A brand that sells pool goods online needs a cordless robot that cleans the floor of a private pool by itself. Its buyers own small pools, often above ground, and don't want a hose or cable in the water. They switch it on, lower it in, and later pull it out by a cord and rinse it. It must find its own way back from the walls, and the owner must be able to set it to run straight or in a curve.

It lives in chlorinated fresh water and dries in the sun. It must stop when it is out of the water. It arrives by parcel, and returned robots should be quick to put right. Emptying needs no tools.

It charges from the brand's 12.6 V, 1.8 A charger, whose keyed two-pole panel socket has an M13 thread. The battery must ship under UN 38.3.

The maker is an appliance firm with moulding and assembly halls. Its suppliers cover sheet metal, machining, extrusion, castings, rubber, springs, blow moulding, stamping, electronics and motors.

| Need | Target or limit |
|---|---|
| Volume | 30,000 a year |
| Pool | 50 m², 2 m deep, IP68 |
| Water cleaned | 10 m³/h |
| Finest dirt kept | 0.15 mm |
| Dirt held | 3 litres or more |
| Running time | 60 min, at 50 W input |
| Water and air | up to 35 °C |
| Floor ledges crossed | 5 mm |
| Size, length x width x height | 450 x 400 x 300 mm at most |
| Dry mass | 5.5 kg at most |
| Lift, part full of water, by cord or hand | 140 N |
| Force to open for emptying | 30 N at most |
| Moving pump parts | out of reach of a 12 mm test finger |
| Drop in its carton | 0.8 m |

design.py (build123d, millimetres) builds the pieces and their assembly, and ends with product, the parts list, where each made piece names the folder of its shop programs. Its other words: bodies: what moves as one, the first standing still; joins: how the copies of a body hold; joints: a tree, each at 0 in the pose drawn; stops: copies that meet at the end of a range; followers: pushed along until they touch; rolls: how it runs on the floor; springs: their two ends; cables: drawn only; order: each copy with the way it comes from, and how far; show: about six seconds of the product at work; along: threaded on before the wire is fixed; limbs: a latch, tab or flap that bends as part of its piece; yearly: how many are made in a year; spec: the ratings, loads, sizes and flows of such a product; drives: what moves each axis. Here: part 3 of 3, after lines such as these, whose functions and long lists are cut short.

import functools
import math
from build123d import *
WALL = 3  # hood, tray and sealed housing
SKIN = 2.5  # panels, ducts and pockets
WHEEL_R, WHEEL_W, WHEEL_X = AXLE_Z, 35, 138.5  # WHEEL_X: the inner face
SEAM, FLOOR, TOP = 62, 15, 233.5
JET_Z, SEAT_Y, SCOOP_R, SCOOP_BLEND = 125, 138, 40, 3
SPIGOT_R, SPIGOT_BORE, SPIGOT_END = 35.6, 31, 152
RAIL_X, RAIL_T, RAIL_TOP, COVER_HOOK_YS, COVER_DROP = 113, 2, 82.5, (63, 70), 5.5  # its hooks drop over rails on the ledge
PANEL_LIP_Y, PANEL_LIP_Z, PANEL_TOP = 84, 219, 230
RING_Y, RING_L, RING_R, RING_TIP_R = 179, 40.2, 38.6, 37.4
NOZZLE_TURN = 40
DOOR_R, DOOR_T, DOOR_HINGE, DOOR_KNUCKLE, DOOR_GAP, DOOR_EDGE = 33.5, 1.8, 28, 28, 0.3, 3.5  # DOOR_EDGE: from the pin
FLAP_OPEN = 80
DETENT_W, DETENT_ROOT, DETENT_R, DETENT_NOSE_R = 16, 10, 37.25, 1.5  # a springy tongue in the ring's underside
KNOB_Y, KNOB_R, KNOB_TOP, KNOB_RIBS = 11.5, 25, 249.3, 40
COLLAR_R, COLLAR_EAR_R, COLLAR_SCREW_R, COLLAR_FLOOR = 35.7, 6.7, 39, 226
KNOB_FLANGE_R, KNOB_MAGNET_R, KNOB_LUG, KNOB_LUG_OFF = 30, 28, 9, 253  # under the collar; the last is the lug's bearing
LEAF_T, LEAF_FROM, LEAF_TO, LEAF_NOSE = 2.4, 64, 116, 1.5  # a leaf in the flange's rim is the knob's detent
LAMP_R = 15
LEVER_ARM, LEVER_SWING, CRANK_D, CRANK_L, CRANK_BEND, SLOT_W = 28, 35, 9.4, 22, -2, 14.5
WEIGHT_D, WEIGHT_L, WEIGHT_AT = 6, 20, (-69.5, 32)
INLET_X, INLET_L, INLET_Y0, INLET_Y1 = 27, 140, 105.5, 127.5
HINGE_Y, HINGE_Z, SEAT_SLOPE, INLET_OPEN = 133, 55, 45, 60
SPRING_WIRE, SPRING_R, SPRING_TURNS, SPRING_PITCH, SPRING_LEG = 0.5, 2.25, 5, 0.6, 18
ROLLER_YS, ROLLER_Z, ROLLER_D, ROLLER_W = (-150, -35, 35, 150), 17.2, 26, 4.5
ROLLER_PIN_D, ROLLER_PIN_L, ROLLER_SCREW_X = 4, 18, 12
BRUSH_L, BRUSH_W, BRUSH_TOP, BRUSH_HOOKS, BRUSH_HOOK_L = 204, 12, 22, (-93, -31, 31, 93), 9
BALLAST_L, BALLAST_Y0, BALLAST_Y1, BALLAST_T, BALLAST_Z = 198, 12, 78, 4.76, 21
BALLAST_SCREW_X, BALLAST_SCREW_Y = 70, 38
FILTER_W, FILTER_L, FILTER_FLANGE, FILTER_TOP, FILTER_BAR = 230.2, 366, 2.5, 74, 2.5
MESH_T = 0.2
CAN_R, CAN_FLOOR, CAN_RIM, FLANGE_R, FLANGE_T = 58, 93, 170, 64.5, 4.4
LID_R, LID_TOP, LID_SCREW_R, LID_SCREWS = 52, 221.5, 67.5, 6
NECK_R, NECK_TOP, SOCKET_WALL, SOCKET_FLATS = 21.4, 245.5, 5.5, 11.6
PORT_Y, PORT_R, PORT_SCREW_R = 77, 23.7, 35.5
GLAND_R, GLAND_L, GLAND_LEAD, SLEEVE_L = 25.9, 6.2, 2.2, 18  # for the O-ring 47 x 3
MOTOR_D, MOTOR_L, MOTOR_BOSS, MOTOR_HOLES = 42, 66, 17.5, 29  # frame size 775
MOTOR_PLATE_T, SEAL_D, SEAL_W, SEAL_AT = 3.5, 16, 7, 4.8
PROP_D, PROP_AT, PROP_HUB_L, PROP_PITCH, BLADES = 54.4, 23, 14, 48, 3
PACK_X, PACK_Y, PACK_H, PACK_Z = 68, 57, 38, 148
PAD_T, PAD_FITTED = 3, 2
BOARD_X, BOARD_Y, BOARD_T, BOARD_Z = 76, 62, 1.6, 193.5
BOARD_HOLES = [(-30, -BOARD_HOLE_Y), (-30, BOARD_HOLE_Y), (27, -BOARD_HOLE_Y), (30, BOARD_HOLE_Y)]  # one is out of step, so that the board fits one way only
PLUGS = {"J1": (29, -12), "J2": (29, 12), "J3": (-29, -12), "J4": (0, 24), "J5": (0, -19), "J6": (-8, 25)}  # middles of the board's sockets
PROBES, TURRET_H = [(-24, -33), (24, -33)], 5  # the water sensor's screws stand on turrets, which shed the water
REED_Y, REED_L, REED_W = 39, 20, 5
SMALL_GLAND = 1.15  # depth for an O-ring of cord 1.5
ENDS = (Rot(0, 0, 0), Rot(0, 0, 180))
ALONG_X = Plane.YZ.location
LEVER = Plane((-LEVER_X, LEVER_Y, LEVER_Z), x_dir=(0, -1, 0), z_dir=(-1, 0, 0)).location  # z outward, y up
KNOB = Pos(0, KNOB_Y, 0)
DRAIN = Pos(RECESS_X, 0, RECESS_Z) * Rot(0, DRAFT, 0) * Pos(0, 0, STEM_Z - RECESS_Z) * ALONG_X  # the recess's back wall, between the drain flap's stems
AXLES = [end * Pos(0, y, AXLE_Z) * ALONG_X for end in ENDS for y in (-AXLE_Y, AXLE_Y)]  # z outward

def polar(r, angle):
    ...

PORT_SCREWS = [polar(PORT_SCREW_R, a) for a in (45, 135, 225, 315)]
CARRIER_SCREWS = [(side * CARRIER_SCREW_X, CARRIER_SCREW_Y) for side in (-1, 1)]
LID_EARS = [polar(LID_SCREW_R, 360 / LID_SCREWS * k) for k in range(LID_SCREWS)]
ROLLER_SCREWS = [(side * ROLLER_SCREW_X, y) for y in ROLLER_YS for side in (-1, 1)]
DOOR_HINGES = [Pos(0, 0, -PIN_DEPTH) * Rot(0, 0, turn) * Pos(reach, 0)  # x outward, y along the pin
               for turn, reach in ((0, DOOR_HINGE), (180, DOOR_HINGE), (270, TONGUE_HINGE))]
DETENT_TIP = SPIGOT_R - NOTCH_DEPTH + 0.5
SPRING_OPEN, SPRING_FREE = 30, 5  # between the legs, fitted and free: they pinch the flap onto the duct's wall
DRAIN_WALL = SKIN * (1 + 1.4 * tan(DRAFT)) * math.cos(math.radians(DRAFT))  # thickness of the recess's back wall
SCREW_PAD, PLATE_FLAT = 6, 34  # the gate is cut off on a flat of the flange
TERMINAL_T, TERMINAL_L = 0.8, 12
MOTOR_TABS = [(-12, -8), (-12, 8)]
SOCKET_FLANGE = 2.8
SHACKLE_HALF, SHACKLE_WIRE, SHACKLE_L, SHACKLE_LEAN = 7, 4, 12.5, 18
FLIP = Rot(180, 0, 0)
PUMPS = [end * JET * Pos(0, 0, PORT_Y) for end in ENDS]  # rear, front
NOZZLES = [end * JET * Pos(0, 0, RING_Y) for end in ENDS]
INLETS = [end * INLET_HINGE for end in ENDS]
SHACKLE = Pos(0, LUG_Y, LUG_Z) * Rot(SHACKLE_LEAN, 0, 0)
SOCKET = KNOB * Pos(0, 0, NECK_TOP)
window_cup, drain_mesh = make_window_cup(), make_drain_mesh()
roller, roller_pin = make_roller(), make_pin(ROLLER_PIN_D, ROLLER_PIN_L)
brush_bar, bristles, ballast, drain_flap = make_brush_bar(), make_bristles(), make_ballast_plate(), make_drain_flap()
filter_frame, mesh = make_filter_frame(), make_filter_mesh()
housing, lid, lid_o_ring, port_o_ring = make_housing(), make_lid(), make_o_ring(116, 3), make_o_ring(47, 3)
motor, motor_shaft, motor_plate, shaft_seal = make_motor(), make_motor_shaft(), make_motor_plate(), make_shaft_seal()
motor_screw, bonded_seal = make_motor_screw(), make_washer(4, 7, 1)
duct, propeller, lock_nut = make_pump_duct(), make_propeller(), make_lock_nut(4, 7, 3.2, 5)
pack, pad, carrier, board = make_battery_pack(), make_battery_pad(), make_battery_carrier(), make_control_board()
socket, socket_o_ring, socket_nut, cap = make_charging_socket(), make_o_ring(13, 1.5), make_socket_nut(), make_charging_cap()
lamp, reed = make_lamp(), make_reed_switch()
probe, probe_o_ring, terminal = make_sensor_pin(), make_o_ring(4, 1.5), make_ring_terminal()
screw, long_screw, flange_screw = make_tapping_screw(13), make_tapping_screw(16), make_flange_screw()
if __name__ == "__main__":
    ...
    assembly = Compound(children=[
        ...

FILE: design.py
        *[Pos(-ROLLER_PIN_L / 2, y, ROLLER_Z) * ALONG_X * roller_pin for y in ROLLER_YS],  # Roller pin
        *[Pos(x, y, FLOOR) * FLIP * flange_screw for x, y in ROLLER_SCREWS],  # Roller screw
        Pos(0, 0, BRUSH_TOP) * brush_bar,  # Brush bar-1
        Pos(0, 0, BRUSH_TOP) * bristles,  # Bristle strip-1
        *[end * Pos(0, 0, BALLAST_Z) * ballast for end in ENDS],  # Ballast plate
        *[end * Pos(x, BALLAST_SCREW_Y, BALLAST_Z + BALLAST_T) * flange_screw for end in ENDS for x in (-BALLAST_SCREW_X, BALLAST_SCREW_X)],  # Ballast screw
        *[end * DRAIN * drain_flap for end in ENDS],  # Drain flap
        *[end * DRAIN * Pos(0, 0, -DRAIN_WALL - MESH_T) * drain_mesh for end in ENDS],  # Drain mesh
        Pos(0, 0, SEAM - FILTER_FLANGE) * filter_frame,  # Filter frame-1
        Pos(0, 0, FILTER_TOP - FILTER_BAR) * mesh,  # Filter mesh-1
        Pos(0, 0, 0) * housing,  # Sealed housing-1
        Pos(0, 0, 0) * lid,  # Housing lid-1
        Pos(0, 0, CAN_RIM - 1.15) * lid_o_ring,  # Lid O-ring-1
        *[Pos(x, y, CAN_RIM + WALL) * screw for x, y in LID_EARS],  # Lid screw
        *[pump * motor for pump in PUMPS],  # Pump motor
        *[pump * motor_shaft for pump in PUMPS],  # Pump motor shaft
        *[pump * motor_plate for pump in PUMPS],  # Motor plate
        *[pump * Pos(0, 0, -(GLAND_LEAD + GLAND_L) / 2) * port_o_ring for pump in PUMPS],  # Port O-ring
        *[pump * Pos(0, 0, SEAL_AT + k * SEAL_W) * shaft_seal for pump in PUMPS for k in (1, 0)],  # Shaft seal
        *[pump * Pos(x, 0, SCREW_PAD) * bonded_seal for pump in PUMPS for x in (-MOTOR_HOLES / 2, MOTOR_HOLES / 2)],  # Bonded seal
        *[pump * Pos(x, 0, SCREW_PAD + 1) * motor_screw for pump in PUMPS for x in (-MOTOR_HOLES / 2, MOTOR_HOLES / 2)],  # Motor screw
        *[pump * Pos(0, 0, PROP_AT) * propeller for pump in PUMPS],  # Propeller
        *[pump * Pos(0, 0, PROP_AT + PROP_HUB_L) * lock_nut for pump in PUMPS],  # Propeller nut
        *[pump * Pos(0, 0, MOTOR_PLATE_T) * duct for pump in PUMPS],  # Pump duct
        *[pump * Pos(x, y, MOTOR_PLATE_T + SKIN) * long_screw for pump in PUMPS for x, y in PORT_SCREWS],  # Duct screw
        Pos(0, 0, PACK_Z) * pack,  # Battery pack-1
        Pos(0, 0, PACK_Z + PACK_H + PAD_FITTED - PAD_T) * pad,  # Battery pad-1
        Pos(0, 0, PACK_Z) * carrier,  # Battery carrier-1
        *[Pos(x, y, PACK_Z + 2) * flange_screw for x, y in CARRIER_SCREWS],  # Carrier screw
        Pos(0, 0, BOARD_Z) * board,  # Control board-1
        *[Pos(x, y, BOARD_Z + BOARD_T) * flange_screw for x, y in BOARD_HOLES],  # Board screw
        SOCKET * socket,  # Charging socket-1
        SOCKET * Pos(0, 0, -SMALL_GLAND / 2) * socket_o_ring,  # Socket O-ring-1
        SOCKET * Pos(0, 0, -SOCKET_WALL - 3) * socket_nut,  # Socket nut-1
        SOCKET * Pos(0, 0, SOCKET_FLANGE) * Rot(0, 0, -75) * cap,  # Charging cap-1
        KNOB * Pos(0, -LAMP_R, NECK_TOP - WALL - 1) * lamp,  # Indicator lamp-1
        Pos(0, REED_Y, LID_TOP - WALL) * reed,  # Power reed switch-1
        *[Pos(x, y, LID_TOP + TURRET_H) * probe for x, y in PROBES],  # Water sensor pin
        *[Pos(x, y, LID_TOP + TURRET_H - SMALL_GLAND / 2) * probe_o_ring for x, y in PROBES],  # Sensor O-ring
        *[Pos(x, y, LID_TOP - WALL) * Rot(0, 180, 0) * terminal for x, y in PROBES],  # Sensor terminal
        *[Pos(x, y, LID_TOP - WALL - TERMINAL_T) * FLIP * lock_nut for x, y in PROBES],  # Sensor nut
    ])


# ---------------------------------------------------------------- product

def at(place, x=0, y=0, z=0):
    return [round(v, 3) for v in (place * Pos(x, y, z)).position]


def way(place, x=0, y=0, z=1):
    return [round(b - a, 3) for a, b in zip(at(place), at(place, x, y, z))]


def copies(name, *numbers):
    return [f"{name}-{n}" for n in numbers]


def made(name, material, finish):
    return {name: {"folder": name.lower().replace(" ", "_"), "material": material, "finish": finish}}


def thread(d, pitch, start, end, male=True):
    return {"male": male, "d": d, "pitch": pitch, "from": start, "to": end}


def stainless(name, **more):
    return {"bought": name, "material": "stainless steel 316", "finish": "stainless steel", **more}


def o_ring(size):
    return {"bought": f"ORING {size}", "material": "rubber EPDM", "finish": "black rubber"}


def hinge(name, on, place, axis, span=None, **more):
    return {"name": name, "type": "hinge", "on": on, "moves": name, "at": at(place), "axis": axis, **({"range": span} if span else {}), **more}


def put(names, direction, travel, **more):
    return {"put": [names] if isinstance(names, str) else names, "from": list(direction), "travel": travel, **more}


def group(name, first, *steps):
    return {"group": name, "steps": [{"put": [first] if isinstance(first, str) else first}, *steps]}


GREY, WHITE, BLUE, BLACK, ORANGE = "#dad8d6 plastic", "#e4eaee plastic", "#12a8e0 plastic", "#17181b plastic", "#d9571e plastic"
UP, DOWN = (0, 0, 1), (0, 0, -1)
END_NAMES = ("rear", "front")
WHEEL_NAMES = ("front right wheel", "rear right wheel", "rear left wheel", "front left wheel")
FLAP_NAMES = (("right door", "Right nozzle door"), ("left door", "Left nozzle door"), ("tongue", "Nozzle tongue"))
FLANGE_SCREW = stainless("thread-forming flange screw for plastics 3 x 8, A4", grams=0.9, threads=[thread(3, -1.35, [0, 0, 0], [0, 0, -8])])
MOTOR = ("brushed DC pump motor 775, 12 V, 50 W, 3000 rpm, 0.11 N m, two ball bearings, suppression capacitors, thermal cut-out, "
         "stainless shaft 6 with flat and M4 end to order")
SOCKET_NAME = "sealed charging socket, 2 poles, keyed, IP68, 5 A, M13 with two flats, with nut and cap"

pieces = {
    **made("Tray", "ASA", GREY), **made("Hood", "ASA", GREY), **made("Side cover", "ASA", WHITE), **made("End panel", "ASA", BLUE),
    **made("Wheel", "PP", BLACK), **made("Hub cap", "PP", BLUE),
    **made("Nozzle ring", "ASA", "#20232b plastic"), **made("Jet deflector", "ASA", "#20232b plastic"),
    **made("Right nozzle door", "acetal (POM)", "#b4b6b5 plastic"),
    **made("Left nozzle door", "acetal (POM)", "#b4b6b5 plastic"), **made("Nozzle tongue", "acetal (POM)", "#b4b6b5 plastic"),
    **made("Window cup", "ASA", GREY), **made("Paddle lever", "ASA", BLUE), **made("Switch knob", "ASA", BLUE), **made("Collar", "ASA", GREY),
    **made("Inlet flap", "PP", GREY), **made("Flap spring", "stainless spring steel 301", "stainless steel"),
    **made("Floor roller", "acetal (POM)", GREY),
    **made("Brush bar", "PP", BLACK), **made("Ballast plate", "stainless steel 316", "stainless steel"), **made("Drain flap", "silicone", "light grey rubber"),
    **made("Drain mesh", "fabric", "white fabric"),  # as the filter's
    **made("Filter frame", "PP", WHITE), **made("Filter mesh", "fabric", "white fabric"),  # polyester, 100 micrometres
    **made("Sealed housing", "PC-ABS", ORANGE), **made("Housing lid", "PC-ABS", ORANGE),
    **made("Motor plate", "aluminium A380", "black paint"),
    **made("Pump duct", "ABS", BLACK), **made("Propeller", "PP-GF30", BLACK), **made("Battery carrier", "ABS V0", "grey plastic"),
    **made("Battery pad", "foam", "black foam"), **made("Control board", "FR4", "green"),
    "Panel screw": stainless("TAPPING 3.5x16"), "Lid screw": stainless("TAPPING 3.5x13"), "Duct screw": stainless("TAPPING 3.5x16"),
    "Lever screw": FLANGE_SCREW, "Roller screw": FLANGE_SCREW, "Ballast screw": FLANGE_SCREW, "Carrier screw": FLANGE_SCREW,
    "Board screw": FLANGE_SCREW, "Rod screw": FLANGE_SCREW,
    "Collar screw": stainless("countersunk thread-forming screw for plastics 3.5 x 19, A4", grams=1.3,
                              threads=[thread(3.5, -1.55, [0, 0, -2], [0, 0, -19])]),
    "Propeller nut": stainless("ISO10511 M4"), "Sensor nut": stainless("ISO10511 M4"),
    "Motor screw": stainless("ISO4762 M4x12"),  # set with thread lock
    "Paddle weight": stainless(f"ISO2338 {WEIGHT_D}x{WEIGHT_L}"), "Roller pin": stainless(f"ISO2338 {ROLLER_PIN_D}x{ROLLER_PIN_L}"),
    "Water sensor pin": stainless("flanged button head screw M4 x 16, ISO 7380-2, A4", grams=2.1, threads=[thread(4, 0.7, [0, 0, -1.4], [0, 0, -16])]),
    "Sensor terminal": {"bought": "crimp ring terminal M4, 0.25 to 0.5 mm2, tinned", "material": "copper", "finish": "tin", "grams": 0.5},
    **made("Flap rod", "stainless steel 316", "stainless steel"),
    "Lid O-ring": o_ring("116x3"), "Port O-ring": o_ring("47x3"), "Socket O-ring": o_ring("13x1.5"), "Sensor O-ring": o_ring("4x1.5"),
    "Magnet": {"bought": "MAGNET 6x3"},
    "Shackle": stainless("D shackle 4 mm with screw pin, A4", grams=8,
                         threads=[thread(4, 0.7, [SHACKLE_HALF - 2.2, 0, 0], [SHACKLE_HALF + 2.2, 0, 0], False)]),
    "Shackle pin": stainless("D shackle 4 mm with screw pin, A4", grams=3,
                             threads=[thread(4, 0.7, [SHACKLE_HALF - 2.2, 0, 0], [SHACKLE_HALF + 2.8, 0, 0])]),
    "Bristle strip": {"bought": "nylon strip brush, 200 x 20, barbed back for a groove of 2.4", "material": "PA6", "finish": "black plastic", "grams": 5},
    "Pump motor": {"bought": MOTOR, "material": "steel", "finish": "zinc steel", "grams": 335,
                   "threads": [thread(4, 0.7, [x, 0, 0], [x, 0, -6], False) for x in (-MOTOR_HOLES / 2, MOTOR_HOLES / 2)]},

    "Pump motor shaft": stainless(MOTOR, grams=25, threads=[thread(4, 0.7, [0, 0, PROP_AT + PROP_HUB_L - 0.3], [0, 0, PROP_AT + PROP_HUB_L + 6.5])]),
    "Shaft seal": {"bought": "rotary shaft seal 6 x 16 x 7, type A, nbr", "material": "rubber", "finish": "black rubber", "grams": 2.7},  # stainless spring
    "Bonded seal": stainless("bonded seal M4, 4 x 7 x 1, stainless with nitrile lip", grams=0.2),
    "Battery pack": {"bought": "lithium-ion battery pack 3S2P 18650, 11.1 V 5.2 Ah, with protection board and thermistor",
                     "finish": "#1f5fd0 plastic", "grams": 295},
    "Charging socket": {"bought": SOCKET_NAME, "material": "PA6", "finish": "black plastic", "grams": 5,
                        "threads": [thread(13, 1, [0, 0, -1], [0, 0, -13]), thread(14, 1, [0, 0, SOCKET_FLANGE], [0, 0, SOCKET_FLANGE + 7])]},
    "Socket nut": {"bought": "panel nut M13 x 1", "material": "PA6", "finish": "black plastic", "grams": 0.4,
                   "threads": [thread(13, 1, [0, 0, 0], [0, 0, 3], False)]},
    "Charging cap": {"bought": "sealing screw cap M14 x 1 with liner and strap", "material": "PA6", "finish": "black plastic", "grams": 2,
                     "threads": [thread(14, 1, [0, 0, 0], [0, 0, 7], False)]},
    "Indicator lamp": {"bought": "LED 3", "finish": "blue"},
    "Power reed switch": {"bought": "reed switch, moulded, normally open, 10 to 15 AT, 0.5 A", "material": "ABS", "finish": "black plastic", "grams": 0.8},
}

bodies = {"frame": [], "paddle lever": ["Paddle lever-1", "Paddle weight-1", "Magnet-1"], "switch knob": ["Switch knob-1", "Magnet-2"],
          "shackle": ["Shackle-1", "Shackle pin-1"]}
joints = [
    hinge("paddle lever", "frame", LEVER, way(LEVER), [-LEVER_SWING, LEVER_SWING], holds_by="load"),
    hinge("switch knob", "frame", KNOB * Pos(0, 0, TOP), [0, 0, 1], [0, 180], holds_by=["Switch knob-1", "Collar-1"]),
    hinge("shackle", "frame", SHACKLE, [1, 0, 0], slack=True),
]
stops = [{"joint": "paddle lever", "at": a, "between": ["Paddle lever-1", "Hood-1"]} for a in (-LEVER_SWING, LEVER_SWING)]
stops += [{"joint": "switch knob", "at": a, "between": ["Switch knob-1", "Collar-1"]} for a in (0, 180)]
joins = [
    ["Paddle weight-1", "Paddle lever-1", "glue"], ["Magnet-1", "Paddle lever-1", "glue"], ["Magnet-2", "Switch knob-1", "glue"],
    ["Window cup-1", "Hood-1", "weld"], ["Bristle strip-1", "Brush bar-1", "press"], ["Brush bar-1", "Tray-1", "snap"], ["Filter frame-1", "Filter mesh-1", "overmould"],
    ["Indicator lamp-1", "Housing lid-1", "glue"], ["Power reed switch-1", "Housing lid-1", "glue"], ["Battery pad-1", "Battery carrier-1", "glue"],
]
limbs = [{"name": "knob detent", "of": "Switch knob-1", "box": [[-12.2, KNOB_R - 0.03, -1], [13.8, KNOB_FLANGE_R + 3, 6]],
          "at": at(KNOB, *polar(KNOB_FLANGE_R - LEAF_T / 2, LEAF_TO - 1), COLLAR_FLOOR + 2), "axis": [0, 0, -1], "range": [0, 4.6]}]
followers = [{"joint": "knob detent", "between": ["knob detent", "Collar-1"], "toward": -1}]
springs, drives, tray_steps, hood_steps, pump_steps = [], [], [], [], []

for n, (name, axle) in enumerate(zip(WHEEL_NAMES, AXLES), 1):
    out = way(axle)
    bodies[name] = [f"Wheel-{n}"]
    joints.append(hinge(name, "frame", axle * Pos(0, 0, WHEEL_X + WHEEL_W / 2), [1, 0, 0]))
    joins.append([f"Hub cap-{n}", "Tray-1", "snap"])
    tray_steps += [put(f"Wheel-{n}", out, 50), put(f"Hub cap-{n}", out, 50)]

for n, y in enumerate(ROLLER_YS, 1):
    bodies[f"roller {n}"] = [f"Floor roller-{n}"]
    joints.append(hinge(f"roller {n}", "frame", Pos(0, y, ROLLER_Z), [1, 0, 0]))
    tray_steps += [group(f"roller {n}", f"Floor roller-{n}", put(f"Roller pin-{n}", (1, 0, 0), 20)), put(f"@roller {n}", DOWN, 25),
                   put(copies("Roller screw", 2 * n - 1, 2 * n), DOWN, 20)]

for n, (end, pump, nozzle, inlet, turn) in enumerate(zip(END_NAMES, PUMPS, NOZZLES, INLETS, ENDS), 1):
    out, back, side = way(pump), way(pump, z=-1), way(turn, 1, 0, 0)
    pair, four = (2 * n - 1, 2 * n), range(4 * n - 3, 4 * n + 1)
    bodies[f"{end} pump"] = [f"Pump motor shaft-{n}", f"Propeller-{n}", f"Propeller nut-{n}"]
    joints.append(hinge(f"{end} pump", "frame", pump, out))
    drives.append({"joint": f"{end} pump", "by": [f"Pump motor-{n}", f"Pump motor shaft-{n}"], "rated": 0.11, "peak": 0.3, "speed": 18000})
    joins += [[f"Shaft seal-{k}", f"Motor plate-{n}", "press"] for k in pair]
    pump_steps += [
        group(f"{end} cartridge", f"Motor plate-{n}", *[put(f"Shaft seal-{k}", back, 35) for k in pair], put(f"Port O-ring-{n}", back, 15),
              put([f"Pump motor-{n}", f"Pump motor shaft-{n}"], back, 60), put(copies("Bonded seal", *pair), out, 45),
              put(copies("Motor screw", *pair), out, 50),
              put(f"Propeller-{n}", out, 30), put(f"Propeller nut-{n}", out, 15)),
        put(f"@{end} cartridge", out, 85), put(f"Pump duct-{n}", out, 60), put(copies("Duct screw", *four), out, 75),
    ]

    ring_name = f"Nozzle ring-{n}"
    bodies[f"{end} nozzle"] = [ring_name, f"Jet deflector-{n}"]
    joints.append(hinge(f"{end} nozzle", "frame", nozzle, out, [-NOZZLE_TURN, NOZZLE_TURN], holds_by=[ring_name, "Hood-1"]))
    joins.append([f"Jet deflector-{n}", ring_name, "weld"])
    stops += [{"joint": f"{end} nozzle", "at": a, "between": [ring_name, "Hood-1"]} for a in (-NOZZLE_TURN, NOZZLE_TURN)]
    half = DETENT_W / 2 + 0.5
    limbs.append({"name": f"{end} detent", "of": ring_name, "box": [[-half, -RING_R - 1, -RING_L - 1], [half, 1.5 - DETENT_TIP, -DETENT_ROOT]],
                  "at": at(nozzle, 0, -SPIGOT_R - 1, -DETENT_ROOT), "axis": way(nozzle, -1, 0, 0), "range": [0, 2.8]})
    followers.append({"joint": f"{end} detent", "between": [f"{end} detent", "Hood-1"], "toward": -1})
    for (name, piece), pin in zip(FLAP_NAMES, DOOR_HINGES):
        bodies[f"{end} {name}"] = [f"{piece}-{n}"]
        joints.append(hinge(f"{end} {name}", f"{end} nozzle", nozzle * pin, way(nozzle * pin, 0, 1, 0), [0, FLAP_OPEN], holds_by="load"))
        stops += [{"joint": f"{end} {name}", "at": a, "between": [f"{piece}-{n}", f"Jet deflector-{n}"]} for a in (0, FLAP_OPEN)]
    hood_steps += [
        group(f"{end} nozzle", f"Jet deflector-{n}", *[put(f"{piece}-{n}", out, 15) for _, piece in FLAP_NAMES], put(ring_name, out, 50)),
        put(f"@{end} nozzle", out, 60),
    ]

    bodies[f"{end} inlet flap"] = [f"Inlet flap-{n}"]
    joints.append(hinge(f"{end} inlet flap", "frame", inlet, way(inlet, -1, 0, 0), [0, INLET_OPEN], holds_by="load"))
    stops += [{"joint": f"{end} inlet flap", "at": a, "between": [f"Inlet flap-{n}", "Tray-1"]} for a in (0, INLET_OPEN)]
    coil = inlet * ALONG_X * Pos(0, 0, -1.5)
    springs.append({"copy": f"Flap spring-{n}", "from": ["frame", at(coil * Rot(0, 0, SPRING_OPEN), -SPRING_LEG, -SPRING_R, 3.2)],
                    "to": [f"{end} inlet flap", at(coil, -SPRING_LEG, SPRING_R, 0)]})
    joins.append([f"Drain flap-{n}", "Tray-1", "snap"])
    joins.append([f"Drain mesh-{n}", "Tray-1", "glue"])
    joins.append([f"Side cover-{n}", "Tray-1", "snap"])  # the latch, which the user pulls open to reach the filter
    tray_steps = [
        group(f"{end} inlet flap", f"Inlet flap-{n}", put(f"Flap spring-{n}", way(inlet, 0, 1, 0), 25), put(f"Flap rod-{n}", side, 170)),
        put(f"@{end} inlet flap", UP, 70), put(copies("Rod screw", *pair), UP, 30),
        put(f"Drain flap-{n}", side, 20), *tray_steps,
    ]

for n, turn in enumerate(ENDS, 1):
    hood_steps.append({"put": [f"Side cover-{n}"], "path": [[0, 0, COVER_DROP], way(turn, 90, 0, 0)]})
for n, turn in enumerate(ENDS, 1):
    hood_steps += [put(f"End panel-{n}", way(turn, 0, 1, 0), 110), put(copies("Panel screw", 2 * n - 1, 2 * n), DOWN, 170)]

order = [
    {"put": ["Tray-1"]},
    put(copies("Drain mesh", 1, 2), UP, 70),
    put(copies("Ballast plate", 1, 2), UP, 70), put(copies("Ballast screw", 1, 2, 3, 4), UP, 70),
    *tray_steps,
    group("brush", "Brush bar-1", put("Bristle strip-1", DOWN, 15)), put("@brush", DOWN, 30),
    group("filter", "Filter mesh-1", put("Filter frame-1", UP, 25)), put("@filter", UP, 80),
    group("hood", "Hood-1", put("Window cup-1", DOWN, 170), *hood_steps,
          group("lever", "Paddle lever-1", put("Paddle weight-1", (1, 0, 0), 40), put("Magnet-1", (1, 0, 0), 10)), put("@lever", (-1, 0, 0), 80),
          put("Lever screw-1", (-1, 0, 0), 30),
          group("sealed unit", "Sealed housing-1", *pump_steps, put("Battery pack-1", UP, 40),
                group("carrier", "Battery carrier-1", put("Battery pad-1", DOWN, 45)), put("@carrier", UP, 50),
                put(copies("Carrier screw", 1, 2), UP, 60),
                put("Control board-1", UP, 15), put(copies("Board screw", 1, 2, 3, 4), UP, 15), put("Lid O-ring-1", UP, 40),
                group("lid", "Housing lid-1", put("Socket O-ring-1", UP, 10), put("Charging socket-1", UP, 25), put("Socket nut-1", DOWN, 80),
                      put(["Indicator lamp-1", "Power reed switch-1"], DOWN, 85), put(copies("Sensor O-ring", 1, 2), UP, 10),
                      put(copies("Water sensor pin", 1, 2), UP, 20), put(copies("Sensor terminal", 1, 2), DOWN, 60),
                      put(copies("Sensor nut", 1, 2), DOWN, 60)),
                put("@lid", UP, 50), put(copies("Lid screw", *range(1, LID_SCREWS + 1)), UP, 30)),
          put("@sealed unit", DOWN, 200),
          group("knob", "Switch knob-1", put("Magnet-2", DOWN, 10)), put("@knob", UP, 40), put("Collar-1", UP, 40),
          put(copies("Collar screw", 1, 2, 3), UP, 30),
          put("Charging cap-1", UP, 15), put("Shackle-1", UP, 20), put("Shackle pin-1", (-1, 0, 0), 25)),
    put("@hood", UP, 120),
]


def flaps(end, angle):
    return {f"{end} {name}": angle for name, _ in FLAP_NAMES}


def inlets(angle):
    return {f"{end} inlet flap": angle for end in END_NAMES}


# Supply rails and what they feed:
#   battery, 11.1 V (12.6 V full), 4.5 A running, 10 A fuse on the board: pack to J1, 0.75 mm2
#   rear pump motor: MOSFET Q1 and its freewheel diode, J2, 0.75 mm2; front pump motor: Q2, J3, 0.75 mm2; they run in turn, and
#     start on a ramp. Their shunts cut them off after a second over 5.5 A, and at once at 8 A; stalled on a low pack they draw 8.5 A
#   logic, 5 V 25 mA, from a regulator behind the knob's reed switch (J5 pins 1, 2): with the knob off, both MOSFETs are off
#   indicator lamp, J5 pins 3, 4
#   water sensor pins, J5 pins 5, 6, on an analogue input: 2.4 V under water, under 1 V with a wet lid; the pumps stop under 1.6 V
#   the pack's thermistor, J6: the pumps stop at 55 C
#   the lever's linear Hall sensor is on the board's tab: 1.4 mT with the paddle hanging, 1.1 mT at 15 degrees
#   charger, 12.6 V 1.8 A: socket to J4 and through a blocking diode to the battery, 0.35 mm2
POWER_PITCH, SIGNAL_PITCH, SENSE_PITCH = 3.96, 2.5, 2  # JST VH, XH and PH plugs
POWER_PLUG_H, SIGNAL_PLUG_H = 16.5, 9.8
BOARD_TOP, CEILING = BOARD_Z + BOARD_T, LID_TOP - WALL
RISER_X, LOOP_Y, LOOP_Z = 41, 38, 165


def wire(d, colour, *points):
    return {"d": d, "finish": f"{colour} plastic", "through": [["frame", [round(v, 2) for v in point], list(heading)] for point, heading in points]}


def over_and_in(start, pole, height):
    """Up beside the board at start, in a half circle over its edge, and down through a plug of that height."""
    (x0, y0), (x1, y1), top = start, pole, BOARD_TOP + height
    crest = ((x0 + x1) / 2, (y0 + y1) / 2, top + min(math.hypot(x1 - x0, y1 - y0) / 2, 5.8))
    return ((x0, y0, top), UP), (crest, (x1 - x0, y1 - y0, 0)), ((x1, y1, top), DOWN), ((x1, y1, BOARD_TOP), DOWN)


def slack(plug, offset, about):
    """A lid's lead hangs in a loop beside the battery: it is 170 long or more, so that the lid can lie by the housing while it is plugged."""
    x, y = PLUGS[plug][0] + offset, math.copysign(LOOP_Y, PLUGS[plug][1])
    return (((2 * about - x, y, BOARD_TOP + 4), DOWN), ((2 * about - x, y, LOOP_Z), DOWN), ((about, y, LOOP_Z - abs(about - x)), (x - about, 0, 0)),
            ((x, y, LOOP_Z), UP), *over_and_in((x, y), (x, PLUGS[plug][1]), SIGNAL_PLUG_H))


cables = []
for colour, pole in (("red", -1), ("black", 1)):
    step = pole * POWER_PITCH / 2
    x, y = PLUGS["J1"][0], PLUGS["J1"][1] + step
    cables.append(wire(1.8, colour, ((PACK_X / 2, y, 163), (1, 0, 0)), ((RISER_X, y, 170), UP), *over_and_in((RISER_X, y), (x, y), POWER_PLUG_H)))
    for side, plug in ((1, "J2"), (-1, "J3")):
        x, y, tab_z = PLUGS[plug][0], PLUGS[plug][1] + side * step, JET_Z - pole * MOTOR_TABS[1][1]
        tab = ((side * (0.3 - MOTOR_TABS[1][0]), side * (PORT_Y - MOTOR_L - 4), tab_z), (side, 0, 0))
        cables.append(wire(1.8, colour, tab, ((side * 28, side * (10 + step), tab_z + 1), (side, side * 0.2, 0.2)), ((side * RISER_X, y, 147), UP),
                           *over_and_in((side * RISER_X, y), (x, y), POWER_PLUG_H)))
    step = pole * SENSE_PITCH / 2
    (x, y), riser = PLUGS["J6"], (-RISER_X, 21 + step)
    cables.append(wire(1, "green", ((-PACK_X / 2, 13 + step, 163), (-1, 0, 0)), ((-RISER_X, 15 + step, 171), (0, 0.3, 1)), ((*riser, 190), UP),
                       *over_and_in(riser, (x + step, y), SIGNAL_PLUG_H)))
    step, z = pole * SIGNAL_PITCH / 2, CEILING - 5
    cables.append(wire(1.3, colour, ((pole * 2.4, KNOB_Y, NECK_TOP - 16), DOWN), ((3 + step, KNOB_Y + 1, LID_TOP - 3), (0.4, 0.2, -1)),
                       ((18 - step, 26, z - 2), (0.5, 1, -0.2)), *slack("J4", step, 11)))
    cables.append(wire(1.1, colour, ((step, KNOB_Y - LAMP_R, NECK_TOP - WALL - 5), DOWN), ((step, KNOB_Y - LAMP_R + 1, LID_TOP), DOWN),
                       ((13 - step, -14, z), (1, -1, -0.2)), ((22 - step, -28, z - 7), (0.3, -1, -0.6)), *slack("J5", step, 12)))
    cables.append(wire(1.1, "yellow", ((REED_L / 2, REED_Y + step, CEILING - 2.8), (1, 0, 0)), ((19 + step, 28, z + 1.5), (0, -1, 0)),
                       ((18 + step, -24, z - 2), (0, -1, -0.3)), *slack("J5", 2 * SIGNAL_PITCH + step, 12)))
    x, y = PROBES[pole > 0]
    cables.append(wire(1.1, "white", ((x, y + TERMINAL_L, CEILING - 1.4), (0, 1, 0)), ((x - pole * 8, -10, z + 2.5), (-pole, 0, 0)),
                       ((-12 + 2 * pole, -22, z - 1), (-0.3, -1, -0.3)), *slack("J5", step - 2 * SIGNAL_PITCH, -12)))


product = {
    "name": "Cordless jet-driven underwater pool cleaning robot",
    "yearly": 30000,
    "pieces": pieces,
    "bodies": bodies,
    "joins": joins,
    "joints": joints,
    "stops": stops,
    "limbs": limbs,
    "followers": followers,
    "springs": springs,
    "drives": drives,
    "rolls": {"along": [0, -1, 0], "wheels": [[name, f"Wheel-{n}"] for n, name in enumerate(WHEEL_NAMES, 1)]},
    "cables": cables,
    "order": order,
    "show": [
        {"move": {"front nozzle": 20, "rear nozzle": 20, "switch knob": 180}, "seconds": 1},
        {"light": True, "move": {"rear pump": 720, **flaps("rear", FLAP_OPEN), **inlets(50), "paddle lever": -25}, "seconds": 0.5},
        {"move": {"rear pump": 4320, "roll": 400}, "seconds": 1.6, "steady": True},
        {"move": {**flaps("rear", 0), **inlets(0), "paddle lever": 0}, "seconds": 0.5},
        {"move": {"front pump": 720, **flaps("front", FLAP_OPEN), **inlets(50), "paddle lever": 25}, "seconds": 0.5},
        {"move": {"front pump": 4320, "roll": 0}, "seconds": 1.6, "steady": True},
        {"move": {**flaps("front", 0), **inlets(0), "paddle lever": 0}, "seconds": 0.5},
    ],
    "spec": {
        "size": [360, 400, 270], "grams": 5500, "volts": 12.6, "watts": 50, "run_hours": 1, "ip": 68, "depth_m": 2, "ambient": 35,
        # 10 cubic metres an hour: in under the tray, up through the mesh, out of one nozzle
        "flows": [{"of": "water", "bar": 0.05, "in": at(turn, INLET_X, (INLET_Y0 + INLET_Y1) / 2, FLOOR + 3),
                   "out": at(nozzle, 12, 7, -DOOR_T - 0.5),
                   "open": {**inlets(INLET_OPEN), **flaps(end, FLAP_OPEN)}} for end, turn, nozzle in zip(END_NAMES, ENDS, NOZZLES)],
        # it is lifted with 9 litres of water in it, by the cord and by the rear panel's lip
        "loads": [{"on": "Shackle-1", "newtons": 140, "way": [0, 0, 1]},
                  {"on": "End panel-1", "newtons": 140, "way": [0, 0, 1], "at": [0, PANEL_LIP_Y + 1, PANEL_LIP_Z]}],
    },
}
